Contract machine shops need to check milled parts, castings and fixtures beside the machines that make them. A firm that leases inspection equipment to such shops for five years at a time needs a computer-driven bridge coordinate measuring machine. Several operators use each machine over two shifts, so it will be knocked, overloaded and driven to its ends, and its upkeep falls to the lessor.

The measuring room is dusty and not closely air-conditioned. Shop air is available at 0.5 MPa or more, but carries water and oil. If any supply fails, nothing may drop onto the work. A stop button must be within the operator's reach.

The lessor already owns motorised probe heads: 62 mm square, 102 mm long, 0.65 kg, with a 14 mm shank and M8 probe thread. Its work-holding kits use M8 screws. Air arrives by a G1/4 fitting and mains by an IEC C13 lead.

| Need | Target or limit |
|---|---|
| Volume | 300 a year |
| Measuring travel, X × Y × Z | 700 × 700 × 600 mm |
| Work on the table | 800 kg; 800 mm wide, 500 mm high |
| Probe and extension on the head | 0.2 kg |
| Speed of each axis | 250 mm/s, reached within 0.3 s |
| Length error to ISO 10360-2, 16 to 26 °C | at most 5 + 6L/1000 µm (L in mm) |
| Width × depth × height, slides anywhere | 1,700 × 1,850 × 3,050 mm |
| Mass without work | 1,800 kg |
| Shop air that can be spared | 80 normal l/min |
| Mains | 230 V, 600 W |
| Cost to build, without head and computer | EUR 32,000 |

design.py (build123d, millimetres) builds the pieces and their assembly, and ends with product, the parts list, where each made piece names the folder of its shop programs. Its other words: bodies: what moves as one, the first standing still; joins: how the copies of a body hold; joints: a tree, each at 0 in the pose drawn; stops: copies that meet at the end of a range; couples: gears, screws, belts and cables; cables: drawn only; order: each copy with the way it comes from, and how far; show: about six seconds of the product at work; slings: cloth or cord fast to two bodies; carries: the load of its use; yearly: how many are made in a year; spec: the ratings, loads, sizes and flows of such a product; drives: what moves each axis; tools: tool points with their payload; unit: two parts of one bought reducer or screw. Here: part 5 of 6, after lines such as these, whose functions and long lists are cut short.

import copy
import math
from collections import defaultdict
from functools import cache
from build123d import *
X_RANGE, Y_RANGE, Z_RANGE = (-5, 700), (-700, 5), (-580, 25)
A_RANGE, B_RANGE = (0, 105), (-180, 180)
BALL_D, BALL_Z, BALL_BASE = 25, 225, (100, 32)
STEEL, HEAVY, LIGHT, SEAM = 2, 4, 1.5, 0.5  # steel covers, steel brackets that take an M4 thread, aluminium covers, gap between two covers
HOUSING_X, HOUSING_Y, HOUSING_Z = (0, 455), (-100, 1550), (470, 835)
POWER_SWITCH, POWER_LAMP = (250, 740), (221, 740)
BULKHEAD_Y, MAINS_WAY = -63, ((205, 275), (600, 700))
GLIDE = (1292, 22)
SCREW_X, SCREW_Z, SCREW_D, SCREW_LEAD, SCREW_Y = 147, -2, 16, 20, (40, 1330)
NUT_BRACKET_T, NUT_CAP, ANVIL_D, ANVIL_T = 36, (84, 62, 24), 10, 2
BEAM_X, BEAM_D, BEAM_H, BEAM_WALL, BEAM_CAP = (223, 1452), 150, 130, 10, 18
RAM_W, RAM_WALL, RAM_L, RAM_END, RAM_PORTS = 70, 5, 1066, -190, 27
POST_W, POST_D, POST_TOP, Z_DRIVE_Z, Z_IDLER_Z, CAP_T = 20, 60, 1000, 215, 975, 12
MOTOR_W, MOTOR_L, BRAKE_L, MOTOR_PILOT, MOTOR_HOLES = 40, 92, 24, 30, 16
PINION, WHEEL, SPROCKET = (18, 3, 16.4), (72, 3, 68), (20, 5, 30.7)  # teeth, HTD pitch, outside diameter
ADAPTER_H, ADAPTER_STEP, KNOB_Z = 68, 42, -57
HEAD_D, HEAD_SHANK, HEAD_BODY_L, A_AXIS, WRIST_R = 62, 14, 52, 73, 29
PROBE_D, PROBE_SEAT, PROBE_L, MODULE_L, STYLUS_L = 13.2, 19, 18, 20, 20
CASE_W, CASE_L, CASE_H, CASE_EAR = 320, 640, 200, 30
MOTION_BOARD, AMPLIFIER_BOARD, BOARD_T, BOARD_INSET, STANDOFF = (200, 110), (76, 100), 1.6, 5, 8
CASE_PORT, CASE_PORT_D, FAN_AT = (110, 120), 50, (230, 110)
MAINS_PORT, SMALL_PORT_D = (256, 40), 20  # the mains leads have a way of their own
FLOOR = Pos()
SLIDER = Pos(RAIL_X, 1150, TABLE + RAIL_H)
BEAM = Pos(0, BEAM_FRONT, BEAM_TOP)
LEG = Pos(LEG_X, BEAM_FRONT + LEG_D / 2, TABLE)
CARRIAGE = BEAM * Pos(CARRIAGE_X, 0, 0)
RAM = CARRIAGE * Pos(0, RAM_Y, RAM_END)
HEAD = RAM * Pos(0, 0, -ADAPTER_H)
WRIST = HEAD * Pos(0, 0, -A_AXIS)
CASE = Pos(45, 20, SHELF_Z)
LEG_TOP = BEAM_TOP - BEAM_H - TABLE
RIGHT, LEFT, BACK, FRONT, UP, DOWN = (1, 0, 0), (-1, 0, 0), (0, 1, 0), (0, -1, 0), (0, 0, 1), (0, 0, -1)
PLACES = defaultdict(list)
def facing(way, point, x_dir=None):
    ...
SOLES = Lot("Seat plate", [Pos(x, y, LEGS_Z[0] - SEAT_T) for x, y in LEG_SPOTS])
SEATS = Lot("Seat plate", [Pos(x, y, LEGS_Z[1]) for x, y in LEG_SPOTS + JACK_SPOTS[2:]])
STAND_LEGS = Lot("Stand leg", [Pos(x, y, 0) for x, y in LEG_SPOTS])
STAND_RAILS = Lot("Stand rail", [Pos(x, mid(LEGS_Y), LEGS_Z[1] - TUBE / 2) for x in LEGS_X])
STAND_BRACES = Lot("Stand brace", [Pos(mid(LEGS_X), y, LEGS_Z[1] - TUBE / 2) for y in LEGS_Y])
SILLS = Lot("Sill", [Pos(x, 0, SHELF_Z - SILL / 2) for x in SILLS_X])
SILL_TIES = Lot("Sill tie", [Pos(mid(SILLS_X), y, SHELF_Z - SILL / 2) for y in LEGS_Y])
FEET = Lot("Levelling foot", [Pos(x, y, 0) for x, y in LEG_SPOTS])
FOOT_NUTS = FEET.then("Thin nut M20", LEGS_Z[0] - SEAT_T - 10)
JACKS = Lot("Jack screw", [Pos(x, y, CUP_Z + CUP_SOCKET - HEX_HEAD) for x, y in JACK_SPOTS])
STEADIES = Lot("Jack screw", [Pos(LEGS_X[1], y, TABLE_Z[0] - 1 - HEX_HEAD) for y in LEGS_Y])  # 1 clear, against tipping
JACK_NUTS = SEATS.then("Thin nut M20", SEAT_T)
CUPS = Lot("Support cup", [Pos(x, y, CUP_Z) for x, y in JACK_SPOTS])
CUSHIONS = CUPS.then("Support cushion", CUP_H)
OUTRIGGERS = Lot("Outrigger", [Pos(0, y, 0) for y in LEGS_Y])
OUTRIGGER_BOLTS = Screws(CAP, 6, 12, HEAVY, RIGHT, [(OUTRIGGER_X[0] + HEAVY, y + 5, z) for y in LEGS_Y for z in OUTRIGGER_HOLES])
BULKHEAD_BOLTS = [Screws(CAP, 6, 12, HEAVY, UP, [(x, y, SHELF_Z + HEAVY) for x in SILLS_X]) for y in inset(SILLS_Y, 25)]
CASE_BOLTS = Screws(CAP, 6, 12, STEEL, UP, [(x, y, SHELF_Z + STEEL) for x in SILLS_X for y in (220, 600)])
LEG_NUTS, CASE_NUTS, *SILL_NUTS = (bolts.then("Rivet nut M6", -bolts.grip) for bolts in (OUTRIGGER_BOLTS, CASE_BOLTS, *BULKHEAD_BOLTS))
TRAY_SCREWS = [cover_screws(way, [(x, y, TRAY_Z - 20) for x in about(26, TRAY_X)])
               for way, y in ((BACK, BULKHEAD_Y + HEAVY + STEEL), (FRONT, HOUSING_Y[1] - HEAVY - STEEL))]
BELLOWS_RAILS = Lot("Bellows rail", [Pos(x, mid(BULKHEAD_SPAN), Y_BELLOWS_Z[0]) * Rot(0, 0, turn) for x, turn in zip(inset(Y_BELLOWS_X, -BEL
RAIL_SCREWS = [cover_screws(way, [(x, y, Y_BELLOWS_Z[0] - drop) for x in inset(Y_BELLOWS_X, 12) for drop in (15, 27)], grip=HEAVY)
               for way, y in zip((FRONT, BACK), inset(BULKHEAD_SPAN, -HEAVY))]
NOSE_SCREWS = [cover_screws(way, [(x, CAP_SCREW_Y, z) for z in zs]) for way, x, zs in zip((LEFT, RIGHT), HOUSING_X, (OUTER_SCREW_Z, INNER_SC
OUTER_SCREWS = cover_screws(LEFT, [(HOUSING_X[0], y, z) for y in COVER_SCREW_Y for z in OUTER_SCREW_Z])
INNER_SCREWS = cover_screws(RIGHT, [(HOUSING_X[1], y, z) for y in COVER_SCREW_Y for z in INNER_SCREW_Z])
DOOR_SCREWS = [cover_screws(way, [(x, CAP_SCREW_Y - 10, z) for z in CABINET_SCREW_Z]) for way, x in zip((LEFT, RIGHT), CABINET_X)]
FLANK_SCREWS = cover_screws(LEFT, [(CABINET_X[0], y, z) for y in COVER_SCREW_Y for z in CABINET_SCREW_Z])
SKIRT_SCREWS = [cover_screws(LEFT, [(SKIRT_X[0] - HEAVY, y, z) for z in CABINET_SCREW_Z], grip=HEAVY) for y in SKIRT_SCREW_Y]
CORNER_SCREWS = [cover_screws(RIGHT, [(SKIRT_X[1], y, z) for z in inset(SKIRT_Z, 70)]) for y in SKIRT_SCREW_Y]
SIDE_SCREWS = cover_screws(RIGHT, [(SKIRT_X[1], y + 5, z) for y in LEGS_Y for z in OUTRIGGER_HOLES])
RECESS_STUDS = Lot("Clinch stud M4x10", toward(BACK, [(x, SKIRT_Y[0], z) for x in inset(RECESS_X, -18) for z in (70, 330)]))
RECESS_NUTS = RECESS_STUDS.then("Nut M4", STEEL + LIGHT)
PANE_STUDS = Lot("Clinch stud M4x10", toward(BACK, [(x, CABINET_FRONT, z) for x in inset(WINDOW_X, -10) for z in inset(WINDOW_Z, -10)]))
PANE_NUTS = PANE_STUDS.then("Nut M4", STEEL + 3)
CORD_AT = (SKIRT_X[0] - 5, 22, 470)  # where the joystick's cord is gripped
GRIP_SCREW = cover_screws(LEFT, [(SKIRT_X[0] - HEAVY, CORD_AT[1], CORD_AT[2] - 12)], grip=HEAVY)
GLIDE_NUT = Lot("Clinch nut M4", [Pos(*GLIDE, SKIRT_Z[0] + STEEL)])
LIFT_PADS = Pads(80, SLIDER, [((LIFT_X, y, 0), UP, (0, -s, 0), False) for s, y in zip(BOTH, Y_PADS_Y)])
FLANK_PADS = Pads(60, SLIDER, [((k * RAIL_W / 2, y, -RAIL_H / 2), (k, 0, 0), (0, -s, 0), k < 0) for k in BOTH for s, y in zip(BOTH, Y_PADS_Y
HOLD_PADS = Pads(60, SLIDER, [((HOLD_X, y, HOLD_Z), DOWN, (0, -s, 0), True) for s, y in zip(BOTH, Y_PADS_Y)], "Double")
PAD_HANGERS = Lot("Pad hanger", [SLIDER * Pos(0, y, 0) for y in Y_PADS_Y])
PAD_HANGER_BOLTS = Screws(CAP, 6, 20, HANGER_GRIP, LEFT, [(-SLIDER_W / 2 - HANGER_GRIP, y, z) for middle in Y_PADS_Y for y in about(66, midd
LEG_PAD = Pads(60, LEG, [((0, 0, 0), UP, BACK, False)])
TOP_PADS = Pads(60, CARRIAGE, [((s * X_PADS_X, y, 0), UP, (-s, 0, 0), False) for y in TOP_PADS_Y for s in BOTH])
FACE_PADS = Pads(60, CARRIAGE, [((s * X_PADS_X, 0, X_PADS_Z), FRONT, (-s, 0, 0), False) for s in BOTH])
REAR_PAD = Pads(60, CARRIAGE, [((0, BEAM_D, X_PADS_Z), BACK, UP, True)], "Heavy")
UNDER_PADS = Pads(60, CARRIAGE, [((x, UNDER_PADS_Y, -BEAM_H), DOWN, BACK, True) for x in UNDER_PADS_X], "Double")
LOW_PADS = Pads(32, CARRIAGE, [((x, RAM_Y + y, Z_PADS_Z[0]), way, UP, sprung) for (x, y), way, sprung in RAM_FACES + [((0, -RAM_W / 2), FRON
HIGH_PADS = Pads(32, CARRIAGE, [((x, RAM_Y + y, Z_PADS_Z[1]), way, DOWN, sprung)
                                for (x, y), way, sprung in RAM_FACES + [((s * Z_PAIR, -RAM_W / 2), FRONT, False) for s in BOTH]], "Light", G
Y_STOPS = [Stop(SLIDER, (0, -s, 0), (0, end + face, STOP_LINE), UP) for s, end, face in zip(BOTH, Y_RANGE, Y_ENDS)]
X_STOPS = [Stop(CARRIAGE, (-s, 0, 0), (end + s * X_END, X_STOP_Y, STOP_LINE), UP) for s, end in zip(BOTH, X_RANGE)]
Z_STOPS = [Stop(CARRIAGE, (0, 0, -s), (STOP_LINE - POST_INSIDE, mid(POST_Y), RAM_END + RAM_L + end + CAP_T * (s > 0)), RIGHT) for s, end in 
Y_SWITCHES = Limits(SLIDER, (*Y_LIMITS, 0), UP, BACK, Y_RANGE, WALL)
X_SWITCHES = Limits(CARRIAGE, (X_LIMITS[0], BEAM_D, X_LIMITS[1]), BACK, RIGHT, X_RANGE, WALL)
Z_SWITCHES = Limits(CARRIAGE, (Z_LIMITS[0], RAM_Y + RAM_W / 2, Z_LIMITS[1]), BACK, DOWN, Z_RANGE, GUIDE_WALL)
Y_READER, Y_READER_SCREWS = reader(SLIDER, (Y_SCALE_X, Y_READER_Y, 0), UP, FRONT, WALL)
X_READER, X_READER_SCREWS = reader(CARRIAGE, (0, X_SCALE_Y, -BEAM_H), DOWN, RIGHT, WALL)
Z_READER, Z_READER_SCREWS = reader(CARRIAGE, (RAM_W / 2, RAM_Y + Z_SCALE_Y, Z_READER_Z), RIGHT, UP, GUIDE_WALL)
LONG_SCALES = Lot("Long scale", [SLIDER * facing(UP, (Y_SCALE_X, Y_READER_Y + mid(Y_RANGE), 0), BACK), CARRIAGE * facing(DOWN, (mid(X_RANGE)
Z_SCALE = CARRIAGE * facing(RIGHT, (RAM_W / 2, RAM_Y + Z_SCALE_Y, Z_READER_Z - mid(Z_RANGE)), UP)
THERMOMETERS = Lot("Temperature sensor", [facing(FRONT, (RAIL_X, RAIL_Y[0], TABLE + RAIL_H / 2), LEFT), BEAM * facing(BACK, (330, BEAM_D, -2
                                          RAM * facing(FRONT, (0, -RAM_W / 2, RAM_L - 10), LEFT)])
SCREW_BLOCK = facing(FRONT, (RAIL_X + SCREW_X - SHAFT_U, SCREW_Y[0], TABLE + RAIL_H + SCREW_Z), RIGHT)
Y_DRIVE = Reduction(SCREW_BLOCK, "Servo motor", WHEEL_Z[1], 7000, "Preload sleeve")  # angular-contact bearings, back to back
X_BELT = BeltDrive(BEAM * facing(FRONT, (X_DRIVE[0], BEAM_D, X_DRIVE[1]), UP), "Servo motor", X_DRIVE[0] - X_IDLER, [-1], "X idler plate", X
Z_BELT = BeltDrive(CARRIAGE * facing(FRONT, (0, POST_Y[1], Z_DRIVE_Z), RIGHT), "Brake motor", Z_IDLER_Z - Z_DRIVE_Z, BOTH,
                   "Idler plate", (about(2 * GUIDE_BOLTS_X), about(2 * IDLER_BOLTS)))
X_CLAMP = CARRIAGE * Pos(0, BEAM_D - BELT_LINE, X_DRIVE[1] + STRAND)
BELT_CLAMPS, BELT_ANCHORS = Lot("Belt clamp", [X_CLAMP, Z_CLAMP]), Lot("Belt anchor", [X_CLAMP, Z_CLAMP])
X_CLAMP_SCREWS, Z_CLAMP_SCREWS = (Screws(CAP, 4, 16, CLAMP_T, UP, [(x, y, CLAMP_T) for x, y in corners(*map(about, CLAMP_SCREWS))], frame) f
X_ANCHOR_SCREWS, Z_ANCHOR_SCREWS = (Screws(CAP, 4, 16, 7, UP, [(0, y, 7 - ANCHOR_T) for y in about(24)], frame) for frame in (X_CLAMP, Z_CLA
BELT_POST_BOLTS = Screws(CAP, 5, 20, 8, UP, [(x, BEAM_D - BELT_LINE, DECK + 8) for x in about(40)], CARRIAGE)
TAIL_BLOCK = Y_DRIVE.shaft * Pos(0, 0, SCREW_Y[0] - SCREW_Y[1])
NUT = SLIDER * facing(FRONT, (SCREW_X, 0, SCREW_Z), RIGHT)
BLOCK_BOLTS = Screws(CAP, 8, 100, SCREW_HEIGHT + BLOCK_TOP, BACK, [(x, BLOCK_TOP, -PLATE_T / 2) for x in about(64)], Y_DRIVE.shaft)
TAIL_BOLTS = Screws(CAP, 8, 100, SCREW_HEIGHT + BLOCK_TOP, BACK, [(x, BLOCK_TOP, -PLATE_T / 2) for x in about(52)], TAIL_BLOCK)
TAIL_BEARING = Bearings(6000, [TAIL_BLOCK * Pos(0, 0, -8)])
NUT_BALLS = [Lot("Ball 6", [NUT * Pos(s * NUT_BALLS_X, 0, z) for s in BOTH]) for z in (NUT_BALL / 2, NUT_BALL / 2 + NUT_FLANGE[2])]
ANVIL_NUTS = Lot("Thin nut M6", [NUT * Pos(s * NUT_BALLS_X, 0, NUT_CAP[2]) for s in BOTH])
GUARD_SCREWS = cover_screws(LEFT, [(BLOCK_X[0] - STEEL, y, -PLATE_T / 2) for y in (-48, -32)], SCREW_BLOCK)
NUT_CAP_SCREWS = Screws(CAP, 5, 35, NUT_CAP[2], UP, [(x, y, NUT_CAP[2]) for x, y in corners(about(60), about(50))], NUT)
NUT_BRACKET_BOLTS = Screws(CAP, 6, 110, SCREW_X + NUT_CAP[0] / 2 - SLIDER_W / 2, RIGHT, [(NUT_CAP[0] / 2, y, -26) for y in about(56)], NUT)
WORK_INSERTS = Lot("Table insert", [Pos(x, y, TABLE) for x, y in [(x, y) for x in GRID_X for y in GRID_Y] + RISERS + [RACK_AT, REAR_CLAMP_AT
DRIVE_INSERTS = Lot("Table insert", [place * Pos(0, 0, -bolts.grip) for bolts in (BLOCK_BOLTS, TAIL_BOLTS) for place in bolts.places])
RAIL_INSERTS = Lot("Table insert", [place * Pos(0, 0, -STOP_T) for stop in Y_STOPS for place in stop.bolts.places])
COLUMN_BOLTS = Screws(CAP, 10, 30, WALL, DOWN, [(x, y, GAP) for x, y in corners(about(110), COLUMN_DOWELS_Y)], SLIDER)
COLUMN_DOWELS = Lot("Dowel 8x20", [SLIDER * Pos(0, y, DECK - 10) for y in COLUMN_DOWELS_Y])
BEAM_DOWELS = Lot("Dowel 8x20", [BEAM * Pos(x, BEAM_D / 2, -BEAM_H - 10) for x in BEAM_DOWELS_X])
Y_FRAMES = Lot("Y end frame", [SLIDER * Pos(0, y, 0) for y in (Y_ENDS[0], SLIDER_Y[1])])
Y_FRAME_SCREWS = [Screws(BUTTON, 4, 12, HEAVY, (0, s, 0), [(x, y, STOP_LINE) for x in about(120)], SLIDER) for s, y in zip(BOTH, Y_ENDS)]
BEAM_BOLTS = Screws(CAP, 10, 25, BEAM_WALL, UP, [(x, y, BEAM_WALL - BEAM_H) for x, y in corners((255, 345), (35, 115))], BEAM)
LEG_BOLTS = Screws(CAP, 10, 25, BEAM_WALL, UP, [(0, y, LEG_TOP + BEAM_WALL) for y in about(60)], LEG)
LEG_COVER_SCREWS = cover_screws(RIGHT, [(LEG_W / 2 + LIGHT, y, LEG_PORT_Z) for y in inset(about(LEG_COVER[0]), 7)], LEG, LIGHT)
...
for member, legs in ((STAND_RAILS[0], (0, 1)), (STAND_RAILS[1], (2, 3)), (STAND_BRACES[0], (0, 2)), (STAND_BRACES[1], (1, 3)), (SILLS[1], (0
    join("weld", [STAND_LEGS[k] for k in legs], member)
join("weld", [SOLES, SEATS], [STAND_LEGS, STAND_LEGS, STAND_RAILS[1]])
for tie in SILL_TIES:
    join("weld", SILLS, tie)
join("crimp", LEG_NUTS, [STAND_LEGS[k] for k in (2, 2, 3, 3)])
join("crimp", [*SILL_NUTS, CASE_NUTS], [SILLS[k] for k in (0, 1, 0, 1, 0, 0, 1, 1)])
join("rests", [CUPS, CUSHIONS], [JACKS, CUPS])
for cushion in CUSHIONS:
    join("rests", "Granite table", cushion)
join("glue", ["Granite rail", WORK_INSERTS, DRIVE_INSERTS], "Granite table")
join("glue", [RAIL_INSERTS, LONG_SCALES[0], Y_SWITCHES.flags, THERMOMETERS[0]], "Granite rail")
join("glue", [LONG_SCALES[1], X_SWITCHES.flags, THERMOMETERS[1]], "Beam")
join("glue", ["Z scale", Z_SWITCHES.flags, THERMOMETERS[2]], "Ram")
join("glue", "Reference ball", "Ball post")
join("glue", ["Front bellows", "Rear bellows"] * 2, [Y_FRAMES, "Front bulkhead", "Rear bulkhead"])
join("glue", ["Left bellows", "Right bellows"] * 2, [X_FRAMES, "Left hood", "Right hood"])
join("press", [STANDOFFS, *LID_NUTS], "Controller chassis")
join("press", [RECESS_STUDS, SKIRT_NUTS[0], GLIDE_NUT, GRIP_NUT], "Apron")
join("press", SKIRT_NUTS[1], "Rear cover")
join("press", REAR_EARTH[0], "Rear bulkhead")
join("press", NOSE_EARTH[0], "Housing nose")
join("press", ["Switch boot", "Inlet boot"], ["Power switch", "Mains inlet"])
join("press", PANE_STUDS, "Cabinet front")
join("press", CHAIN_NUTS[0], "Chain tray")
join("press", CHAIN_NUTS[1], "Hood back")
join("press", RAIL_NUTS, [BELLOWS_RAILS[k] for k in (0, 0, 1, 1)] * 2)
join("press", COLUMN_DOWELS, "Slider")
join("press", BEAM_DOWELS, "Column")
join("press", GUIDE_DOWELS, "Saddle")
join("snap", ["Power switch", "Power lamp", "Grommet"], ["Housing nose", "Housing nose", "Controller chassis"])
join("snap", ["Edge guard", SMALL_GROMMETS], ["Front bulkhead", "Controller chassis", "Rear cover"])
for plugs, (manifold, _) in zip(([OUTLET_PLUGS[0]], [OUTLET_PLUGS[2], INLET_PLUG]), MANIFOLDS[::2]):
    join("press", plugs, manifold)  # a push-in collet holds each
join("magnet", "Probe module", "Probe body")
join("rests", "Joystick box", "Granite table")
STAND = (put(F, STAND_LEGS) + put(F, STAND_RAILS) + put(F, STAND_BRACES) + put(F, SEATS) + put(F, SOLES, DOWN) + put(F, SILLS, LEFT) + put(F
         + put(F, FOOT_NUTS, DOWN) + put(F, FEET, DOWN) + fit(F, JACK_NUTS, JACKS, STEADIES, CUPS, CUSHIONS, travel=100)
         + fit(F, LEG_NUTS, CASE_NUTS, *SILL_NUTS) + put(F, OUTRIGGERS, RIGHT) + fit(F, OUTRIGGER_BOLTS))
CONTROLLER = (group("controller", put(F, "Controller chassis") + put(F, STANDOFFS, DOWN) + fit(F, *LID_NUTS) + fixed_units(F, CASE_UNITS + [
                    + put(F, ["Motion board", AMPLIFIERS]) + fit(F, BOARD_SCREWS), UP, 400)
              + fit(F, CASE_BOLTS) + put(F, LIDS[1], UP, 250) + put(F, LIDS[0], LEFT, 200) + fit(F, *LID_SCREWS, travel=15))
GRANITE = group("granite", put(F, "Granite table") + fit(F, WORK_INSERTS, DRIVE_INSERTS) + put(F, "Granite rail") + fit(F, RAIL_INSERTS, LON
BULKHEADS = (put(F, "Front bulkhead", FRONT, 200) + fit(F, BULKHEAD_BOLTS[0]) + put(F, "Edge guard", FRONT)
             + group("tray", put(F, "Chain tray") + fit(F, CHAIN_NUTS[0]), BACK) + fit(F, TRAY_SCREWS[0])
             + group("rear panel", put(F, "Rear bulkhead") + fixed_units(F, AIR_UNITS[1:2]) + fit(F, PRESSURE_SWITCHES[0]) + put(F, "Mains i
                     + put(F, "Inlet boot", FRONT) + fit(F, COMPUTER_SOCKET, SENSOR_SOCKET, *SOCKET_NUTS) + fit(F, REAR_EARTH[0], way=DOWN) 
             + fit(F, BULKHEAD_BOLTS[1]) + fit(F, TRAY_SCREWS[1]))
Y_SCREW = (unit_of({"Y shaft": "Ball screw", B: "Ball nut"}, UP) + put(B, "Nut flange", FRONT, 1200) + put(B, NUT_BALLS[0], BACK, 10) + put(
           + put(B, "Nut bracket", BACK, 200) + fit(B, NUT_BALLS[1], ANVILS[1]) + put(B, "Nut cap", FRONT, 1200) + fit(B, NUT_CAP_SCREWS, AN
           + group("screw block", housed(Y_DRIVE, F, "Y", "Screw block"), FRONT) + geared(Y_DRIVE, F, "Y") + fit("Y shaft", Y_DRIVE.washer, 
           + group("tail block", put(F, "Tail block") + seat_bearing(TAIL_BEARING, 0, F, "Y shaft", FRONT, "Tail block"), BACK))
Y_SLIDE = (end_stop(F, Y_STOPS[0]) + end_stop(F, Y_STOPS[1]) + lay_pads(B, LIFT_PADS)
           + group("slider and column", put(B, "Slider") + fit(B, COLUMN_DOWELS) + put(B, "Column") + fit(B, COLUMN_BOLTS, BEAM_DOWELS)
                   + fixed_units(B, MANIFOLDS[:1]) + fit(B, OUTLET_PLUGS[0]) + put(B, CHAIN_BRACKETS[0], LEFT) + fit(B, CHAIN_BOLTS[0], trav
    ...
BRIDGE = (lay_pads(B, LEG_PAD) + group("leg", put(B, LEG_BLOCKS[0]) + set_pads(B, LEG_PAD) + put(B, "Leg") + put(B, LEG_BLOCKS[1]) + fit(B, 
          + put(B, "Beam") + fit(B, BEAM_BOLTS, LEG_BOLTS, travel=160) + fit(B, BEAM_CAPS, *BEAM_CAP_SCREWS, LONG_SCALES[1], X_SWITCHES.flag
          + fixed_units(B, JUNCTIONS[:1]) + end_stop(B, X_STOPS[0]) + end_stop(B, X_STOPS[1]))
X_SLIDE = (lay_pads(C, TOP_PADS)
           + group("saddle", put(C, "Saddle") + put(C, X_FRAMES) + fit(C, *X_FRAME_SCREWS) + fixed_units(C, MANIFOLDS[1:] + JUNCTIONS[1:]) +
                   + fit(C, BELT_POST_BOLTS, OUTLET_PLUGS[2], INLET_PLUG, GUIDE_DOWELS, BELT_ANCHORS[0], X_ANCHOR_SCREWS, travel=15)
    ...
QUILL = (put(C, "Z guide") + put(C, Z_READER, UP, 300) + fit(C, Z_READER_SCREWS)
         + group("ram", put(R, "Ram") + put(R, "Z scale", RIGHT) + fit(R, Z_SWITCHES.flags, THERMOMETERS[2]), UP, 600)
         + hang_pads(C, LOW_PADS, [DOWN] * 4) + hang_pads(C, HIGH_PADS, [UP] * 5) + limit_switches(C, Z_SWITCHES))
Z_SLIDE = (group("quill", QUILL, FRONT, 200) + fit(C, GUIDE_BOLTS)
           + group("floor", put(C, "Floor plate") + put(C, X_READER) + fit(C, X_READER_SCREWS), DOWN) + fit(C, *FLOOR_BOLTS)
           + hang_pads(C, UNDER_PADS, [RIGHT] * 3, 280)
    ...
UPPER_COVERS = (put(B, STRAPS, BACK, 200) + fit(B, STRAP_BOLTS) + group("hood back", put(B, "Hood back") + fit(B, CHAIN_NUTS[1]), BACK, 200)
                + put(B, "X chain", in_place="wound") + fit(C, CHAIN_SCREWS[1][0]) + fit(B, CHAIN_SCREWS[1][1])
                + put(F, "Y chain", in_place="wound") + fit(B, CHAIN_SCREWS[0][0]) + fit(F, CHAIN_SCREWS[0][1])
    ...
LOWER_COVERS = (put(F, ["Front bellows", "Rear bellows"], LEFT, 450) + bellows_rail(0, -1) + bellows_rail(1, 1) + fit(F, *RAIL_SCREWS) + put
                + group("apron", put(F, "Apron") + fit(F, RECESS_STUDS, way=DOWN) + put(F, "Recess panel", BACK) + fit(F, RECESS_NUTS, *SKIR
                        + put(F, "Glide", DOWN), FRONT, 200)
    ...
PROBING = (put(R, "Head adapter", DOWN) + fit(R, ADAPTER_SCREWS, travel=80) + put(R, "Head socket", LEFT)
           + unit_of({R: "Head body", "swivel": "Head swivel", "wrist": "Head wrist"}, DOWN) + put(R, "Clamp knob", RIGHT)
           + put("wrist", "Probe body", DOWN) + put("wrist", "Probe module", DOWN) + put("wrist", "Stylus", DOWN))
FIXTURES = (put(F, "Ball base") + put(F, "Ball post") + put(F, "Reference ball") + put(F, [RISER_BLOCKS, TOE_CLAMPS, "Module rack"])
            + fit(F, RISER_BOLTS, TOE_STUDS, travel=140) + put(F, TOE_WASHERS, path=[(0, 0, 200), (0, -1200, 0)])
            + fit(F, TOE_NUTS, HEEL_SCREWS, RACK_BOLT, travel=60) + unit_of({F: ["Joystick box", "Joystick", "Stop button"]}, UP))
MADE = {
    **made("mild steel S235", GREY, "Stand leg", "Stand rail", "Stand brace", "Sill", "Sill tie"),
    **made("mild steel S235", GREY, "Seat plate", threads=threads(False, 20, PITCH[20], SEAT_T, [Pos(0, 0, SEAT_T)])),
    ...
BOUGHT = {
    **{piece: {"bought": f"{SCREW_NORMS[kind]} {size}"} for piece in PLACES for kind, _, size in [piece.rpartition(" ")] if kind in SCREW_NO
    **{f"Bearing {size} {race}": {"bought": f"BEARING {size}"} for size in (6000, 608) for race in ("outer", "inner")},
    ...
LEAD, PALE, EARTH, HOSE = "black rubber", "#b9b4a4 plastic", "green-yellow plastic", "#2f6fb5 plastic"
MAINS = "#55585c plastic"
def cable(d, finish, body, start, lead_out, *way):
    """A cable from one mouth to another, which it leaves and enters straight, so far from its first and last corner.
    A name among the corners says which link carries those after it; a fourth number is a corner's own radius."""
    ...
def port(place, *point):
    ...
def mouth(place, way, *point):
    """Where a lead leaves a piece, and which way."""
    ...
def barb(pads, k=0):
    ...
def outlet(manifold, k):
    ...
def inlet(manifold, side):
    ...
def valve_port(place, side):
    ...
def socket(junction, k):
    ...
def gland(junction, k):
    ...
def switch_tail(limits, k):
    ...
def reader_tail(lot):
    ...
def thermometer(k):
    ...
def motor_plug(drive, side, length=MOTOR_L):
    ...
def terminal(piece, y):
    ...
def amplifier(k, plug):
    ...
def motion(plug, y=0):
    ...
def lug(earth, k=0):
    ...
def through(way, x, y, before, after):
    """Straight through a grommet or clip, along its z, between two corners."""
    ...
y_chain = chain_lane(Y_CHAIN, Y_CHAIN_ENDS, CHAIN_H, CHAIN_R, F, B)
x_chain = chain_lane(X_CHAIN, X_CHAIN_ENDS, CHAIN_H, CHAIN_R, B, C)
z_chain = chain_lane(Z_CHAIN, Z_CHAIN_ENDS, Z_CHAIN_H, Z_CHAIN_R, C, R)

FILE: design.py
CASE_WAY, MAINS_DUCT = (CASE * facing(BACK, (x, CASE_L, z), RIGHT) for x, z in (CASE_PORT, MAINS_PORT))
NOSE_WAY = facing(FRONT, (MAINS_WAY[0][0] + 25, BULKHEAD_Y, MAINS_WAY[1][0] + 25), RIGHT)
CLIP_WAY, POWER_SWITCH_AT = CLIP_AT * facing(BACK, (0, 0, CLIP_D / 2 + LIGHT), RIGHT), Pos(POWER_SWITCH[0], HOUSING_Y[0], POWER_SWITCH[1])
JOYSTICK_CORD = [(480, -16, 560, 400), (505, -20, 230, 500), (610, -50, 3, 150), (800, -40, 3, 60), (860, -140, 3, 60), (640, -190, 3, 120), (560, -80, 130, 300),
                 (545, -35, 330, 300), (490, -40, 440, 60), *[(CORD_AT[0], y, CORD_AT[2], 24) for y in (-34, 60)]]

# Supply rails
#   230 V 2 A: fused inlet, two-pole switch and lamp, then both supplies, all in sheathed two-core cable with a grommet of its own.
#     The inlet's earth and those of both supplies and the nose have a stud each.
#   48 V 7.3 A: drive supply, stop contactor, three four-quadrant amplifiers that limit at 3.3 A, one for each DC servo (2.6 A), on a cable without plugs between.
#   24 V 2.2 A: logic supply to the motion board and the head controller. The board switches the Z brake (0.3 A), the air valve, the fan and the contactor's coil.
#     The stop button and both pressure switches lie in series before the brake and the stop relay. Any of them sets the brake and has the axes ramped down
#     (10 mm from full speed); 0.3 s later the contactor cuts the drives and the amplifiers' relays brake the motors. The six limit switches go to the processor.
#   5 V 2 A, made on the motion board: three read heads, three motor encoders, and 3.3 V for the processor and four thermometers.
# The 40-core signal trunk carries the X and Z encoders and read heads, all limit switches, two thermometers and the brake;
# the probe trunk carries the head's two motors and the probe.
CABLES = [
    # Trunks through the chains: signals, X motor, Z motor, probe, Y scale, bearing air and balance air
    cable(10, LEAD, F, motion("trunk"), 27, *through(CASE_WAY, 4, -2, 171, 43), *y_chain(-3.8, 29, 21), (150, 1084, 798), (171, 1066, 874), (278, 1064, 1044),
          (298, 1282, 1627), 36, gland(0, 0)),
    cable(9, LEAD, B, gland(0, 1), 39, *x_chain(-3, 5, 21), (509, 1277, 1728), *through(CLIP_WAY, 0.6, 4.6, 31, 44), (438, 1162, 1782), 37, gland(1, 1)),
    cable(6, LEAD, F, amplifier(2, "motor"), 90, *through(CASE_WAY, 17, -10, 27, 16), *y_chain(-12, 22, 8), (142, 1105, 769), (165, 1081, 859), (225, 1076, 909),
          (294, 1253, 1581), (456, 1283, 1568), *x_chain(-13, 67, 5), (460, 1268, 1728), *through(CLIP_WAY, 6.2, -0.9, 23, 7), (437, 1155, 1751), (518, 1053, 1819),
          (587, 1044, 1905), (578, 1103, 1964), 10, motor_plug(Z_BELT, 1, MOTOR_L + BRAKE_L)),
    cable(6, LEAD, F, amplifier(1, "motor"), 94, *through(CASE_WAY, -5, 5, 63, 4), (135, 749, 604), *y_chain(-18.2, 22, 18), (176, 1092, 891), (233, 1113, 948),
          (252, 1177, 1196), (270, 1253, 1551), 5, motor_plug(X_BELT, -1)),
    cable(5, LEAD, F, terminal("Head controller", 20), 47, *through(CASE_WAY, 3, -15, 28, 16), *y_chain(4, 32, 22), (151, 1073, 787), (140, 1082, 863), (237, 1070, 946),
          (344, 1266, 1573), (416, 1286, 1568), *x_chain(5, 132, 5), *through(CLIP_WAY, -5.4, -2, 67, 5), (497, 1103, 1782), (466, 1021, 1998), *z_chain(3, 25, 5),
          (476, 924, 2576), port(RAM, *LEAD_WAY, RAM_L + CAP_T + 22), 671, RAM * Pos(*LEAD_WAY, KNOB_Z)),
    cable(6, HOSE, F, valve_port(VALVE_AT, -1), 24, (110, 766, 586), *y_chain(18.2, 37, 8), 15, inlet(0, -1)),
    cable(4, HOSE, F, valve_port(REGULATOR_AT, 1), 6, *through(AIR_PORT, 6, -3, 11, 18), (402, 1336, 437), (172, 840, 484), *y_chain(13, 28, 3), (110, 1089, 757),
          (154, 1067, 809), (147, 1077, 878), (303, 1120, 977), (333, 1268, 1563), (409, 1300, 1577), *x_chain(11, 111, 3), *through(CLIP_WAY, -0.6, -2.6, 89, 24),
          (559, 1036, 1811), (583, 1039, 2073), 21, mouth(HANGER_BARB.places[0], UP, 0, 0, 9)),
    cable(6, HOSE, B, inlet(0, 1), 19, (120, 987, 789), (162, 1026, 802), (153, 1067, 887), (200, 1090, 916), (304, 1238, 1453), (329, 1277, 1608), *x_chain(17, 3, 10),
          (472, 1297, 1768), 21, inlet(1, -1)),
    cable(6, HOSE, C, inlet(1, 1), 20, 20, inlet(2, -1)),
    cable(4, LEAD, F, motion("Y scale"), 19, *through(CASE_WAY, -6, 10, 71, 20), *y_chain(8.7, 24, 31), (139, 1105, 761), (161, 1186, 768), 19, reader_tail(Y_READER)),
    # Air set, outside on the rear cover
    cable(6, HOSE, F, mouth(AIR_PANEL, RIGHT, 172, 0, 22), 5, *through(AIR_PORT, -6, -1, 22, 16), (465, 1388, 354), 9, valve_port(VALVE_AT, 1)),
    cable(4, HOSE, F, mouth(AIR_PANEL, FRONT, 140, -20, 22), 5, 9, valve_port(REGULATOR_AT, -1)),
    # Air pads of the bridge
    cable(4, HOSE, B, outlet(0, 1), 14, (161, 1106, 759), (217, 1099, 769), (313, 1045, 768), 3, barb(FLANK_PADS, 2)),
    cable(4, HOSE, B, outlet(0, 2), 9, (123, 1084, 736), (196, 1120, 771), 2, barb(LIFT_PADS, 0)),
    cable(4, HOSE, B, outlet(0, 3), 16, (149, 1101, 756), (182, 1108, 771), 2, barb(FLANK_PADS, 0)),
    cable(4, HOSE, B, outlet(0, 4), 34, (147, 1188, 747), (185, 1201, 766), (312, 1238, 774), 5, barb(FLANK_PADS, 3)),
    cable(4, HOSE, B, outlet(0, 5), 102, (148, 1210, 754), (211, 1169, 781), 2, barb(LIFT_PADS, 1)),
    cable(4, HOSE, B, outlet(0, 6), 135, (149, 1164, 694), (159, 1201, 761), (195, 1200, 754), 2, barb(FLANK_PADS, 1)),
    cable(4, HOSE, B, outlet(0, 7), 131, 4, barb(HOLD_PADS, 1)),
    cable(4, HOSE, B, outlet(0, 8), 102, 10, barb(HOLD_PADS, 0)),
    cable(4, HOSE, B, outlet(0, 9), 13, (129, 987, 756), (148, 1032, 803), (156, 1070, 853), (277, 1179, 1019), (319, 1257, 1494), (333, 1272, 1564), (388, 1302, 1597),
          port(BEAM, BEAM_HOSE[0], BEAM_D + 24, BEAM_HOSE[1]), port(BEAM, BEAM_HOSE[0], 120, BEAM_HOSE[1]), (1100, 1177, 1602), port(LEG, 0, LEG_HOSE_Y, LEG_TOP + 50),
          (1404, 1181, 1079), 13, barb(LEG_PAD)),
    # Air pads of the carriage and the ram
    cable(4, HOSE, C, outlet(1, 0), 20, (472, 1171, 1818), (485, 1194, 1803), (482, 1217, 1715), (430, 1247, 1604), 12, barb(UNDER_PADS, 0)),
    cable(4, HOSE, C, outlet(1, 1), 20, (467, 1153, 1783), (488, 1220, 1705), 8, barb(REAR_PAD)),
    cable(4, HOSE, C, outlet(1, 2), 21, (466, 1152, 1819), (500, 1206, 1799), (488, 1206, 1712), 10, barb(TOP_PADS, 2)),
    cable(4, HOSE, C, outlet(1, 3), 7, (486, 1080, 1776), (485, 1061, 1711), 6, barb(TOP_PADS, 0)),
    cable(4, HOSE, C, outlet(1, 4), 4, (482, 1064, 1728), 10, barb(FACE_PADS, 0)),
    cable(4, HOSE, C, outlet(1, 5), 5, (491, 1035, 1776), (492, 929, 1816), 2, barb(HIGH_PADS, 3)),
    cable(4, HOSE, C, outlet(1, 6), 7, (493, 1021, 1796), 9, barb(HIGH_PADS, 0)),
    cable(4, HOSE, C, outlet(1, 7), 16, (524, 1137, 1779), (490, 988, 1764), (493, 928, 1725), 3, barb(LOW_PADS, 3)),
    cable(4, HOSE, C, outlet(1, 8), 10, (506, 1117, 1772), (497, 1025, 1776), (485, 994, 1766), 56, barb(LOW_PADS, 0)),
    cable(4, HOSE, C, outlet(1, 9), 9, (529, 1108, 1787), (526, 1017, 1766), 86, barb(LOW_PADS, 2)),
    cable(4, HOSE, C, outlet(2, 0), 11, (559, 1118, 1770), (572, 1016, 1775), 2, barb(LOW_PADS, 1)),
    cable(4, HOSE, C, outlet(2, 1), 9, (576, 1117, 1767), 94, barb(HIGH_PADS, 2)),
    cable(4, HOSE, C, outlet(2, 2), 4, (591, 1110, 1749), (571, 1021, 1794), 9, barb(HIGH_PADS, 1)),
    cable(4, HOSE, C, outlet(2, 3), 8, (569, 1024, 1783), (584, 932, 1794), 3, barb(HIGH_PADS, 4)),
    cable(4, HOSE, C, outlet(2, 4), 5, (585, 1064, 1728), 12, barb(FACE_PADS, 1)),
    cable(4, HOSE, C, outlet(2, 5), 5, (587, 1075, 1737), (577, 1070, 1708), 5, barb(TOP_PADS, 1)),
    cable(4, HOSE, C, outlet(2, 6), 15, (585, 1132, 1765), (574, 1217, 1721), 29, barb(TOP_PADS, 3)),
    cable(4, HOSE, C, outlet(2, 7), 18, (601, 1142, 1775), (582, 1193, 1773), (580, 1234, 1666), 18, barb(UNDER_PADS, 1)),
    cable(4, HOSE, C, outlet(2, 8), 19, (652, 1127, 1766), (648, 1249, 1736), 17, barb(UNDER_PADS, 2)),
    # Encoders, brake, read heads, switches and thermometers, to their junction boxes
    cable(4, LEAD, B, socket(0, 4), 11, (284, 1284, 1734), 15, motor_plug(X_BELT, 1)),
    cable(3, LEAD, B, socket(0, 3), 7, (370, 1262, 1656), 6, thermometer(1)),
    cable(3, LEAD, B, switch_tail(Y_SWITCHES, 0), 7, (170, 1024, 876), (162, 1085, 877), (226, 1071, 922), (333, 1278, 1597), 7, socket(0, 0)),
    cable(3, LEAD, B, switch_tail(Y_SWITCHES, 1), 6, (178, 1020, 898), (155, 1073, 908), (262, 1092, 910), (343, 1257, 1581), 16, socket(0, 1)),
    cable(5, LEAD, C, motor_plug(Z_BELT, -1, MOTOR_L + BRAKE_L), 20, (476, 1096, 1966), (472, 1075, 1909), 3, socket(1, 1)),
    cable(4, LEAD, C, reader_tail(Z_READER), 19, (552, 1036, 1806), 8, socket(1, 4)),
    cable(4, LEAD, C, reader_tail(X_READER), 9, (637, 1059, 1554), (561, 1062, 1771), 12, socket(1, 3)),
    cable(3, LEAD, C, switch_tail(Z_SWITCHES, 0), 8, 2, socket(1, 2)),
    cable(3, LEAD, C, switch_tail(Z_SWITCHES, 1), 17, 9, socket(1, 0)),
    cable(3, LEAD, C, switch_tail(X_SWITCHES, 0), 11, (512, 1272, 1794), 13, socket(1, 5)),
    cable(3, LEAD, C, switch_tail(X_SWITCHES, 1), 18, (555, 1209, 1853), 5, socket(1, 6)),
    cable(3, LEAD, C, socket(1, 7), 5, (470, 1028, 1988), *z_chain(-3.5, 3, 7), 25, thermometer(2)),
    cable(3, LEAD, R, mouth(RAM, LEFT, -RAM_W / 2 - 20, 0, KNOB_Z), 12, (469, 989, 1435), 16, mouth(HEAD, BACK, -10, HEAD_D / 2, -20)),
    # Y motor, rail thermometer, air valve, pressure switches, sockets and joystick
    cable(6, LEAD, F, amplifier(0, "motor"), 25, *through(CASE_WAY, -17, 5, 85, 5), (156, 666, 384), (155, 118, 645), (163, 48, 721), 11, motor_plug(Y_DRIVE, -1)),
    cable(4, LEAD, F, motion("Y encoder"), 18, *through(CASE_WAY, 16, -15, 65, 15), (183, 648, 415), (161, 167, 604), (172, 73, 740), (351, 77, 793), 16,
          motor_plug(Y_DRIVE, 1)),
    cable(3, LEAD, F, motion("rail thermometer"), 33, *through(CASE_WAY, -22, -6, 28, 21), (142, 654, 334), (171, 163, 616), 76, thermometer(0)),
    cable(3, LEAD, F, motion("air", -5), 82, *through(CASE_WAY, 22, -4, 32, 75), 9, mouth(VALVE_AT, UP, 0, 42, 36)),
    cable(3, LEAD, F, motion("air"), 52, *through(CASE_WAY, 12, 14, 125, 91), 2, mouth(PRESSURE_SWITCHES.places[0], UP, 0, 0, 40)),
    cable(3, LEAD, F, motion("air", 5), 49, *through(CASE_WAY, 21, -8, 4, 13), (596, 1064, 211), *through(AIR_PORT * Rot(180, 0, 0), 7, -4, 9, 97), 10,
          mouth(PRESSURE_SWITCHES.places[1], UP, 0, 0, 40)),
    cable(4, PALE, F, motion("computer"), 26, *through(CASE_WAY, 11, 20, 83, 17), 45, mouth(COMPUTER_SOCKET.places[0], DOWN, 0, 0, -20)),
    cable(3, LEAD, F, motion("work thermometer"), 35, *through(CASE_WAY, 21, 5, 83, 4), 2, mouth(SENSOR_SOCKET.places[0], DOWN, 0, 0, -20)),
    cable(6, PALE, F, mouth(JOYSTICK, FRONT, -14, -14, 26), 40, *JOYSTICK_CORD, (427, 389, 457), (228, 639, 382), *through(CASE_WAY * Rot(180, 0, 0), 11, -9, 46, 55),
          (256, 397, 183), 57, motion("joystick")),
    # Mains and earth
    cable(6, MAINS, F, mouth(MAINS_INLET, DOWN, -3, 3, -28), 15, (365, 1336, 263), (244, 48, 394), 56, mouth(POWER_SWITCH_AT, DOWN, 4, 28.5, -6)),
    cable(6, MAINS, F, terminal("Drive supply", 45), 20, *through(MAINS_DUCT, 0, -2, 85, 25), (393, 630, 226), (213, 104, 493), 64,
          mouth(POWER_SWITCH_AT, DOWN, -4, 28.5, -6)),
    cable(6, MAINS, F, terminal("Drive supply", 35), 24, 19, terminal("Logic supply", 25)),
    cable(3.5, MAINS, F, mouth(POWER_SWITCH_AT, LEFT, -10, 31.5, 0), 12, 6, mouth(POWER_SWITCH_AT, BACK, POWER_LAMP[0] - POWER_SWITCH[0], 19, 0)),
    cable(2.5, EARTH, F, mouth(MAINS_INLET, DOWN, 3, -3, -28), 27, (393, 1502, 224), 5, lug(REAR_EARTH, 0)),
    cable(2.5, EARTH, F, terminal("Drive supply", 52), 12, (258, 478, 144), *through(MAINS_DUCT, -2, 8, 6, 154), 7, lug(REAR_EARTH, 1)),
    cable(2.5, EARTH, F, terminal("Logic supply", 34), 19, *through(MAINS_DUCT, -6, -4, 4, 272), 8, lug(REAR_EARTH, 2)),
    cable(2.5, EARTH, F, lug(REAR_EARTH, 3), 8, (337, 1263, 231), (349, 1032, 240), (348, 76, 374), *through(NOSE_WAY, -6, -8, 4, 12), 7, lug(NOSE_EARTH)),
    # Inside the controller
    cable(6, LEAD, F, terminal("Drive supply", -40), 49, 31, terminal("Stop contactor", 20)),
    cable(5, LEAD, F, terminal("Stop contactor", -6), 42, 98, amplifier(0, "supply")),
    cable(5, LEAD, F, terminal("Stop contactor", -13), 87, 54, amplifier(1, "supply")),
    cable(5, LEAD, F, terminal("Stop contactor", -20), 27, 48, amplifier(2, "supply")),
    cable(4, PALE, F, motion("Y amplifier"), 21, 11, amplifier(0, "control")),
    cable(4, PALE, F, motion("X amplifier"), 13, 13, amplifier(1, "control")),
    cable(4, PALE, F, motion("Z amplifier"), 13, 13, amplifier(2, "control")),
    cable(4, LEAD, F, terminal("Logic supply", -30), 24, 27, motion("supply")),
    cable(4, LEAD, F, terminal("Logic supply", -15), 19, 38, terminal("Head controller", -30)),
    cable(4, PALE, F, motion("head"), 37, 81, terminal("Head controller", -10)),
    cable(4, LEAD, F, motion("contactor"), 38, 33, terminal("Stop contactor", 8)),
    cable(4, LEAD, F, motion("stop relay"), 73, 25, terminal("Stop relay", -20)),
    cable(3, LEAD, F, motion("fan"), 79, 47, mouth(FAN.places[0], UP, 0, 0, 25)),
]


TIP = WRIST * Pos(0, 0, -PROBE_SEAT - PROBE_L - MODULE_L - STYLUS_L)
REDUCTION = WHEEL[0] / PINION[0]
BELT_FORCE = 0.94 * REDUCTION * 2000 * math.pi / (SPROCKET[0] * SPROCKET[1])  # N for each N m at the motor
SCREW_FORCE = 0.85 * REDUCTION * 2000 * math.pi / SCREW_LEAD
BALL_AT = BALL_STAND * Pos(0, 0, BALL_Z) * Pos(-WRIST.position)
STYLUS_REACH = WRIST.position.Z - TIP.position.Z
STYLUS_BALL = 2


def at_ball(x, y, z, off=0):
    """The slides' places when the upright stylus touches the reference ball from a direction, or stands off it."""
    centre = BALL_AT.position + Vector(x, y, z) * ((BALL_D + STYLUS_BALL) / 2 + off)
    return {"X": centre.X, "Y": centre.Y, "Z": centre.Z + STYLUS_REACH - STYLUS_BALL / 2}


def joint(name, kind, on, moves, place, axis=None, travel=None):
    return {"name": name, "type": kind, "on": on, "moves": moves, "at": list(place.position), "axis": axis or axis_of(place), **({"range": travel} if travel else {})}


def belt(follows, drive, follower, driver, loop):
    return {"follows": follows, "drive": drive, "between": named([follower, driver]), "belt": named(loop)[0]}


AXES = (("Y", Y_DRIVE, F), ("X", X_BELT, B), ("Z", Z_BELT, C))

if __name__ == "__main__":
    assembly = Compound(children=[
        FLOOR * make_granite_table(),  # Granite table-1
        FLOOR * make_granite_rail(),  # Granite rail-1
        FLOOR * make_front_bulkhead(),  # Front bulkhead-1
        FLOOR * make_rear_bulkhead(),  # Rear bulkhead-1
        FLOOR * make_chain_tray(),  # Chain tray-1
        FLOOR * make_housing_nose(),  # Housing nose-1
        FLOOR * make_outer_cover(),  # Outer cover-1
        FLOOR * make_inner_cover(),  # Inner cover-1
        FLOOR * make_cabinet_front(),  # Cabinet front-1
        FLOOR * make_window_pane(),  # Window pane-1
        FLOOR * make_cabinet_side(),  # Cabinet side-1
        FLOOR * make_apron(),  # Apron-1
        FLOOR * make_recess_panel(),  # Recess panel-1
        FLOOR * make_rear_cover(),  # Rear cover-1
        FLOOR * make_side_cover(),  # Side cover-1
        FLOOR * make_front_bellows(),  # Front bellows-1
        FLOOR * make_rear_bellows(),  # Rear bellows-1
        Pos(*GLIDE, 0) * make_glide(),  # Glide-1
        facing(FRONT, (POWER_SWITCH[0], HOUSING_Y[0], POWER_SWITCH[1]), RIGHT) * make_power_switch(),  # Power switch-1
        facing(FRONT, (POWER_SWITCH[0], HOUSING_Y[0], POWER_SWITCH[1]), RIGHT) * make_switch_boot(),  # Switch boot-1
        facing(FRONT, (POWER_LAMP[0], HOUSING_Y[0], POWER_LAMP[1])) * make_power_lamp(),  # Power lamp-1
        MAINS_INLET * make_mains_inlet(),  # Mains inlet-1
        CASE * make_controller_chassis(),  # Controller chassis-1
        CASE * facing(FRONT, (CASE_PORT[0], CASE_L, CASE_PORT[1])) * make_grommet(CASE_PORT_D),  # Grommet-1
        MOTION_AT * make_motion_board(),  # Motion board-1
        LEG * make_leg_cover(),  # Leg cover-1
        MAINS_INLET * make_inlet_boot(),  # Inlet boot-1
        Z_CHAIN * make_z_chain(),  # Z chain-1
        CLIP_AT * make_cable_clip(),  # Cable clip-1
        FLOOR * make_edge_guard(),  # Edge guard-1
        FLOOR * make_cord_grip(),  # Cord grip-1
        SCREW_BLOCK * make_screw_block(),  # Screw block-1
        SCREW_BLOCK * make_belt_guard(),  # Belt guard-1
        TAIL_BLOCK * make_tail_block(),  # Tail block-1
        Y_DRIVE.shaft * make_ball_screw(),  # Ball screw-1
        NUT * make_ball_nut(),  # Ball nut-1
        NUT * make_nut_flange(),  # Nut flange-1
        NUT * make_nut_bracket(),  # Nut bracket-1
        NUT * make_nut_cap(),  # Nut cap-1
        Y_CHAIN * make_y_chain(),  # Y chain-1
        SLIDER * make_slider(),  # Slider-1
        SLIDER * make_column(),  # Column-1
        SLIDER * make_column_front_cover(),  # Column front cover-1
        SLIDER * make_column_rear_cover(),  # Column rear cover-1
        LEG * make_leg(),  # Leg-1
        BEAM * make_beam(),  # Beam-1
        BEAM * make_hood_lid(),  # Hood lid-1
        BEAM * make_hood_back(),  # Hood back-1
        BEAM * make_left_hood(),  # Left hood-1
        BEAM * make_right_hood(),  # Right hood-1
        BEAM * make_left_bellows(),  # Left bellows-1
        BEAM * make_right_bellows(),  # Right bellows-1
        X_CHAIN * make_x_chain(),  # X chain-1
        X_BELT.loop * make_x_belt(),  # X belt-1
        X_CLAMP * make_belt_post(),  # Belt post-1
        CARRIAGE * make_saddle(),  # Saddle-1
        CARRIAGE * make_back_plate(),  # Back plate-1
        CARRIAGE * make_floor_plate(),  # Floor plate-1
        CARRIAGE * make_z_guide(),  # Z guide-1
        CARRIAGE * make_left_post(),  # Left post-1
        CARRIAGE * make_right_post(),  # Right post-1
        CARRIAGE * make_crown_plate(),  # Crown plate-1
        CARRIAGE * make_tower_cover(),  # Tower cover-1
        CARRIAGE * make_left_tower_side(),  # Left tower side-1
        CARRIAGE * make_right_tower_side(),  # Right tower side-1
        CARRIAGE * make_left_wing(),  # Left wing-1
        CARRIAGE * make_right_wing(),  # Right wing-1
        Z_BELT.loop * make_z_belt(),  # Z belt-1
        HANGER * make_cylinder_rod(),  # Cylinder rod-1
        RAM * make_ram(),  # Ram-1
        RAM * make_ram_cap(),  # Ram cap-1
        RAM * make_head_adapter(),  # Head adapter-1
        Z_SCALE * make_z_scale(),  # Z scale-1
        RAM * Pos(0, 0, RAM_L) * make_cylinder_liner(),  # Cylinder liner-1
        RAM * facing(RIGHT, (HEAD_SHANK / 2 - 0.5, 0, KNOB_Z)) * make_clamp_knob(),  # Clamp knob-1
        RAM * facing(LEFT, (-RAM_W / 2, 0, KNOB_Z)) * make_head_socket(),  # Head socket-1
        HEAD * make_head_body(),  # Head body-1
        WRIST * make_head_swivel(),  # Head swivel-1
        WRIST * make_head_wrist(),  # Head wrist-1
        WRIST * Pos(0, 0, -PROBE_SEAT) * make_probe_body(),  # Probe body-1
        WRIST * Pos(0, 0, -PROBE_SEAT - PROBE_L) * make_probe_module(),  # Probe module-1
        WRIST * Pos(0, 0, -PROBE_SEAT - PROBE_L - MODULE_L) * make_stylus(),  # Stylus-1
        BALL_STAND * make_ball_base(),  # Ball base-1
        BALL_STAND * make_ball_post(),  # Ball post-1
        BALL_STAND * Pos(0, 0, BALL_Z) * make_reference_ball(),  # Reference ball-1
        RACK * make_module_rack(),  # Module rack-1
        JOYSTICK * make_joystick_box(),  # Joystick box-1
        JOYSTICK * Pos(0, 145, 46) * make_joystick(),  # Joystick-1
        JOYSTICK * Pos(0, 30, 46) * make_stop_button(),  # Stop button-1

        *[place * make_seat_plate() for place in PLACES["Seat plate"]],  # Seat plate
        *[place * make_stand_leg() for place in PLACES["Stand leg"]],  # Stand leg
        *[place * make_stand_rail() for place in PLACES["Stand rail"]],  # Stand rail
        *[place * make_stand_brace() for place in PLACES["Stand brace"]],  # Stand brace
        *[place * make_sill() for place in PLACES["Sill"]],  # Sill
        *[place * make_sill_tie() for place in PLACES["Sill tie"]],  # Sill tie
        *[place * make_levelling_foot() for place in PLACES["Levelling foot"]],  # Levelling foot
        *[place * make_support_cup() for place in PLACES["Support cup"]],  # Support cup
        *[place * make_support_cushion() for place in PLACES["Support cushion"]],  # Support cushion
        *[place * make_outrigger() for place in PLACES["Outrigger"]],  # Outrigger
        *[place * make_air_pad_80() for place in PLACES["Air pad 80"]],  # Air pad 80
        *[place * make_orifice() for place in PLACES["Orifice"]],  # Orifice
        *[place * make_hose_barb() for place in PLACES["Hose barb"]],  # Hose barb
        *[place * make_pad_stud() for place in PLACES["Pad stud"]],  # Pad stud
        *[place * make_air_pad_60() for place in PLACES["Air pad 60"]],  # Air pad 60
        *[place * make_preload_stud() for place in PLACES["Preload stud"]],  # Preload stud
        *[place * make_air_pad_32() for place in PLACES["Air pad 32"]],  # Air pad 32
        *[place * make_stop_angle() for place in PLACES["Stop angle"]],  # Stop angle
        *[place * make_buffer() for place in PLACES["Buffer"]],  # Buffer
        *[place * make_proximity_switch() for place in PLACES["Proximity switch"]],  # Proximity switch
        *[place * make_read_head() for place in PLACES["Read head"]],  # Read head
        *[place * make_long_scale() for place in PLACES["Long scale"]],  # Long scale
        *[place * make_servo_motor() for place in PLACES["Servo motor"]],  # Servo motor
        *[place * make_bearing_sleeve() for place in PLACES["Bearing sleeve"]],  # Bearing sleeve
        *[place * make_shaft_collar() for place in PLACES["Shaft collar"]],  # Shaft collar
        *[place * make_motor_pulley() for place in PLACES["Motor pulley"]],  # Motor pulley
        *[place * make_reduction_pulley() for place in PLACES["Reduction pulley"]],  # Reduction pulley
        *[place * make_reduction_belt() for place in PLACES["Reduction belt"]],  # Reduction belt
        *[place * make_drive_plate() for place in PLACES["Drive plate"]],  # Drive plate
        *[place * make_drive_shaft() for place in PLACES["Drive shaft"]],  # Drive shaft
        *[place * make_sprocket() for place in PLACES["Sprocket"]],  # Sprocket
        *[place * make_idler_plate() for place in PLACES["Idler plate"]],  # Idler plate
        *[place * make_idler_axle() for place in PLACES["Idler axle"]],  # Idler axle
        *[place * make_idler() for place in PLACES["Idler"]],  # Idler
        *[place * make_idler_ring() for place in PLACES["Idler ring"]],  # Idler ring
        *[place * make_brake_motor() for place in PLACES["Brake motor"]],  # Brake motor
        *[place * make_belt_clamp() for place in PLACES["Belt clamp"]],  # Belt clamp
        *[place * make_table_insert() for place in PLACES["Table insert"]],  # Table insert
        *[place * make_y_end_frame() for place in PLACES["Y end frame"]],  # Y end frame
        *[place * make_leg_block() for place in PLACES["Leg block"]],  # Leg block
        *[place * make_beam_end_cap() for place in PLACES["Beam end cap"]],  # Beam end cap
        *[place * make_hood_strap() for place in PLACES["Hood strap"]],  # Hood strap
        *[place * make_chain_bracket() for place in PLACES["Chain bracket"]],  # Chain bracket
        *[place * make_x_end_frame() for place in PLACES["X end frame"]],  # X end frame
        *[place * make_damping_ring() for place in PLACES["Damping ring"]],  # Damping ring
        *[place * make_air_manifold() for place in PLACES["Air manifold"]],  # Air manifold
        *[place * make_junction_box() for place in PLACES["Junction box"]],  # Junction box
        *[place * make_air_set() for place in PLACES["Air set"]],  # Air set
        *[place * make_solenoid_valve() for place in PLACES["Solenoid valve"]],  # Solenoid valve
        *[place * make_balance_regulator() for place in PLACES["Balance regulator"]],  # Balance regulator
        *[place * make_pressure_switch() for place in PLACES["Pressure switch"]],  # Pressure switch
        *[place * make_panel_socket() for place in PLACES["Computer socket"]],  # Computer socket
        *[place * make_panel_socket() for place in PLACES["Sensor socket"]],  # Sensor socket
        *[place * make_earth_lug() for place in PLACES["Earth lug"]],  # Earth lug
        *[place * make_drive_supply() for place in PLACES["Drive supply"]],  # Drive supply
        *[place * make_logic_supply() for place in PLACES["Logic supply"]],  # Logic supply
        *[place * make_stop_contactor() for place in PLACES["Stop contactor"]],  # Stop contactor
        *[place * make_head_controller() for place in PLACES["Head controller"]],  # Head controller
        *[place * make_amplifier_board() for place in PLACES["Amplifier board"]],  # Amplifier board
        *[place * make_fan() for place in PLACES["Fan"]],  # Fan
        *[place * make_controller_lid() for place in PLACES["Controller lid"]],  # Controller lid
        *[place * make_riser_block() for place in PLACES["Riser block"]],  # Riser block
        *[place * make_toe_clamp() for place in PLACES["Toe clamp"]],  # Toe clamp
        *[place * make_bellows_rail() for place in PLACES["Bellows rail"]],  # Bellows rail
        *[place * make_pad_hanger() for place in PLACES["Pad hanger"]],  # Pad hanger
        *[place * make_pad_plunger() for place in PLACES["Pad plunger"]],  # Pad plunger
        *[place * make_limit_flag() for place in PLACES["Limit flag"]],  # Limit flag
        *[place * make_temperature_sensor() for place in PLACES["Temperature sensor"]],  # Temperature sensor
        *[place * make_preload_sleeve() for place in PLACES["Preload sleeve"]],  # Preload sleeve
        *[place * make_x_idler_plate() for place in PLACES["X idler plate"]],  # X idler plate
        *[place * make_belt_anchor() for place in PLACES["Belt anchor"]],  # Belt anchor
        *[place * make_stop_relay() for place in PLACES["Stop relay"]],  # Stop relay
        *[place * make_grommet(SMALL_PORT_D) for place in PLACES["Small grommet"]],  # Small grommet
        *[place * make_heel_screw() for place in PLACES["Heel screw"]],  # Heel screw
        *[place * make_pin(ANVIL_D, ANVIL_T) for place in PLACES["Anvil"]],  # Anvil
        *[place * make_ball(6) for place in PLACES["Ball 6"]],  # Ball 6
        *[place * make_ring(15.1, 10, 8) for place in PLACES["Bearing 6000 inner"]],  # Bearing 6000 inner
        *[place * make_ring(26, 15.2, 8) for place in PLACES["Bearing 6000 outer"]],  # Bearing 6000 outer
        *[place * make_ring(12.5, 8, 7) for place in PLACES["Bearing 608 inner"]],  # Bearing 608 inner
        *[place * make_ring(22, 12.6, 7) for place in PLACES["Bearing 608 outer"]],  # Bearing 608 outer
        *[place * make_ring(15.1, 10, 8) for place in PLACES["Bearing 7000 inner"]],  # Bearing 7000 inner
        *[place * make_ring(26, 15.2, 8) for place in PLACES["Bearing 7000 outer"]],  # Bearing 7000 outer
        *[place * make_blanking_plug(4) for place in PLACES["Blanking plug 4"]],  # Blanking plug 4
        *[place * make_blanking_plug(6) for place in PLACES["Blanking plug 6"]],  # Blanking plug 6
        *[place * make_motor_shaft() for place in PLACES["Brake motor shaft"]],  # Brake motor shaft
        *[place * make_button_screw(4, 8) for place in PLACES["Button screw M4x8"]],  # Button screw M4x8
        *[place * make_button_screw(4, 10) for place in PLACES["Button screw M4x10"]],  # Button screw M4x10
        *[place * make_button_screw(4, 12) for place in PLACES["Button screw M4x12"]],  # Button screw M4x12
        *[place * make_button_screw(4, 16) for place in PLACES["Button screw M4x16"]],  # Button screw M4x16
        *[place * make_button_screw(5, 16) for place in PLACES["Button screw M5x16"]],  # Button screw M5x16
        *[place * make_cap_screw(3, 20) for place in PLACES["Cap screw M3x20"]],  # Cap screw M3x20
        *[place * make_cap_screw(4, 16) for place in PLACES["Cap screw M4x16"]],  # Cap screw M4x16
        *[place * make_cap_screw(5, 12) for place in PLACES["Cap screw M5x12"]],  # Cap screw M5x12
        *[place * make_cap_screw(5, 20) for place in PLACES["Cap screw M5x20"]],  # Cap screw M5x20
        *[place * make_cap_screw(5, 25) for place in PLACES["Cap screw M5x25"]],  # Cap screw M5x25
        *[place * make_cap_screw(5, 35) for place in PLACES["Cap screw M5x35"]],  # Cap screw M5x35
        *[place * make_cap_screw(6, 12) for place in PLACES["Cap screw M6x12"]],  # Cap screw M6x12
        *[place * make_cap_screw(6, 20) for place in PLACES["Cap screw M6x20"]],  # Cap screw M6x20
        *[place * make_cap_screw(6, 25) for place in PLACES["Cap screw M6x25"]],  # Cap screw M6x25
        *[place * make_cap_screw(6, 30) for place in PLACES["Cap screw M6x30"]],  # Cap screw M6x30
        *[place * make_cap_screw(6, 35) for place in PLACES["Cap screw M6x35"]],  # Cap screw M6x35
        *[place * make_cap_screw(6, 110) for place in PLACES["Cap screw M6x110"]],  # Cap screw M6x110
        *[place * make_cap_screw(8, 20) for place in PLACES["Cap screw M8x20"]],  # Cap screw M8x20
        *[place * make_cap_screw(8, 30) for place in PLACES["Cap screw M8x30"]],  # Cap screw M8x30
        *[place * make_cap_screw(8, 100) for place in PLACES["Cap screw M8x100"]],  # Cap screw M8x100
        *[place * make_cap_screw(10, 25) for place in PLACES["Cap screw M10x25"]],  # Cap screw M10x25
        *[place * make_cap_screw(10, 30) for place in PLACES["Cap screw M10x30"]],  # Cap screw M10x30
        *[place * make_clinch_nut() for place in PLACES["Clinch nut M4"]],  # Clinch nut M4
        *[place * make_pin(4, 10) for place in PLACES["Clinch stud M4x10"]],  # Clinch stud M4x10
        *[place * make_disc_springs(6) for place in PLACES["Double disc springs"]],  # Double disc springs
        *[place * make_dowel() for place in PLACES["Dowel 8x20"]],  # Dowel 8x20
        *[place * make_ring(8, 4.3, LUG_SHEET) for place in PLACES["Earth lock washer"]],  # Earth lock washer
        *[place * make_pin(4, 10) for place in PLACES["Earth stud M4x10"]],  # Earth stud M4x10
        *[place * make_disc_springs(12) for place in PLACES["Heavy disc springs"]],  # Heavy disc springs
        *[place * make_jack_screw() for place in PLACES["Jack screw"]],  # Jack screw
        *[place * make_disc_springs(14) for place in PLACES["Light disc springs"]],  # Light disc springs
        *[place * make_lock_nut() for place in PLACES["Lock nut M8x1"]],  # Lock nut M8x1
        *[place * make_nut(4, 3.2) for place in PLACES["Nut M4"]],  # Nut M4
        *[place * make_nut(8, 6.8) for place in PLACES["Nut M8"]],  # Nut M8

        *[place * make_pan_screw(3, 6) for place in PLACES["Pan screw M3x6"]],  # Pan screw M3x6
        *[place * make_plunger_ring() for place in PLACES["Plunger ring"]],  # Plunger ring
        *[place * make_rivet_nut() for place in PLACES["Rivet nut M6"]],  # Rivet nut M6
        *[place * make_motor_shaft() for place in PLACES["Servo motor shaft"]],  # Servo motor shaft
        *[place * make_set_screw(3, 4) for place in PLACES["Set screw M3x4"]],  # Set screw M3x4
        *[place * make_set_screw(4, 6) for place in PLACES["Set screw M4x6"]],  # Set screw M4x6
        *[place * make_set_screw(4, 20) for place in PLACES["Set screw M4x20"]],  # Set screw M4x20
        *[place * make_set_screw(6, 12) for place in PLACES["Set screw M6x12"]],  # Set screw M6x12
        *[place * make_ring(24, 8.4, SEAT_WASHER_T) for place in PLACES["Spherical washer"]],  # Spherical washer
        *[place * make_ring(4.2, 3, STANDOFF) for place in PLACES["Standoff M3x8"]],  # Standoff M3x8
        *[place * make_nut(6, 3.2) for place in PLACES["Thin nut M6"]],  # Thin nut M6
        *[place * make_nut(8, 4) for place in PLACES["Thin nut M8x1"]],  # Thin nut M8x1
        *[place * make_nut(10, 5) for place in PLACES["Thin nut M10"]],  # Thin nut M10
        *[place * make_nut(12, 6) for place in PLACES["Thin nut M12x1"]],  # Thin nut M12x1
        *[place * make_nut(20, 10) for place in PLACES["Thin nut M20"]],  # Thin nut M20
        *[place * make_threaded_rod(8, 75) for place in PLACES["Threaded rod M8x75"]],  # Threaded rod M8x75
        *[place * make_ring(16, 8.4, 1.6) for place in PLACES["Washer M8"]],  # Washer M8
        *[place * make_ring(20, 10.5, 2) for place in PLACES["Washer M10"]],  # Washer M10
    ])

product = {
    "name": "Bridge coordinate measuring machine 700 x 700 x 600",
    "yearly": 300,
    "pieces": {**MADE, **BOUGHT},
    "bodies": dict(BODIES),
    "joins": JOINS,
    "joints": [
        joint("Y", "slide", F, B, SLIDER, BACK, Y_RANGE),
        joint("X", "slide", B, C, CARRIAGE, RIGHT, X_RANGE),
        joint("Z", "slide", C, R, RAM, UP, Z_RANGE),
        joint("B", "hinge", R, "swivel", WRIST, UP, B_RANGE),
        joint("A", "hinge", "swivel", "wrist", WRIST, RIGHT, A_RANGE),
        *[joint(f"{axis} shaft", "hinge", on, f"{axis} shaft", drive.shaft) for axis, drive, on in AXES],
        *[joint(f"{axis} rotor", "hinge", on, f"{axis} rotor", drive.pinion.places[0]) for axis, drive, on in AXES],
        *[joint(f"{axis} idler", "hinge", on, f"{axis} idler", drive.idler.places[0]) for axis, drive, on in AXES[1:]],
    ],
    "stops": [{"joint": axis, "at": end, "between": named([stop.buffer, face])}
              for axis, travel, stops, faces in (("Y", Y_RANGE, Y_STOPS, Y_FRAMES), ("X", X_RANGE, X_STOPS, X_FRAMES), ("Z", Z_RANGE, Z_STOPS, ["Ram cap"] * 2))
              for end, stop, face in zip(travel, stops, faces)],
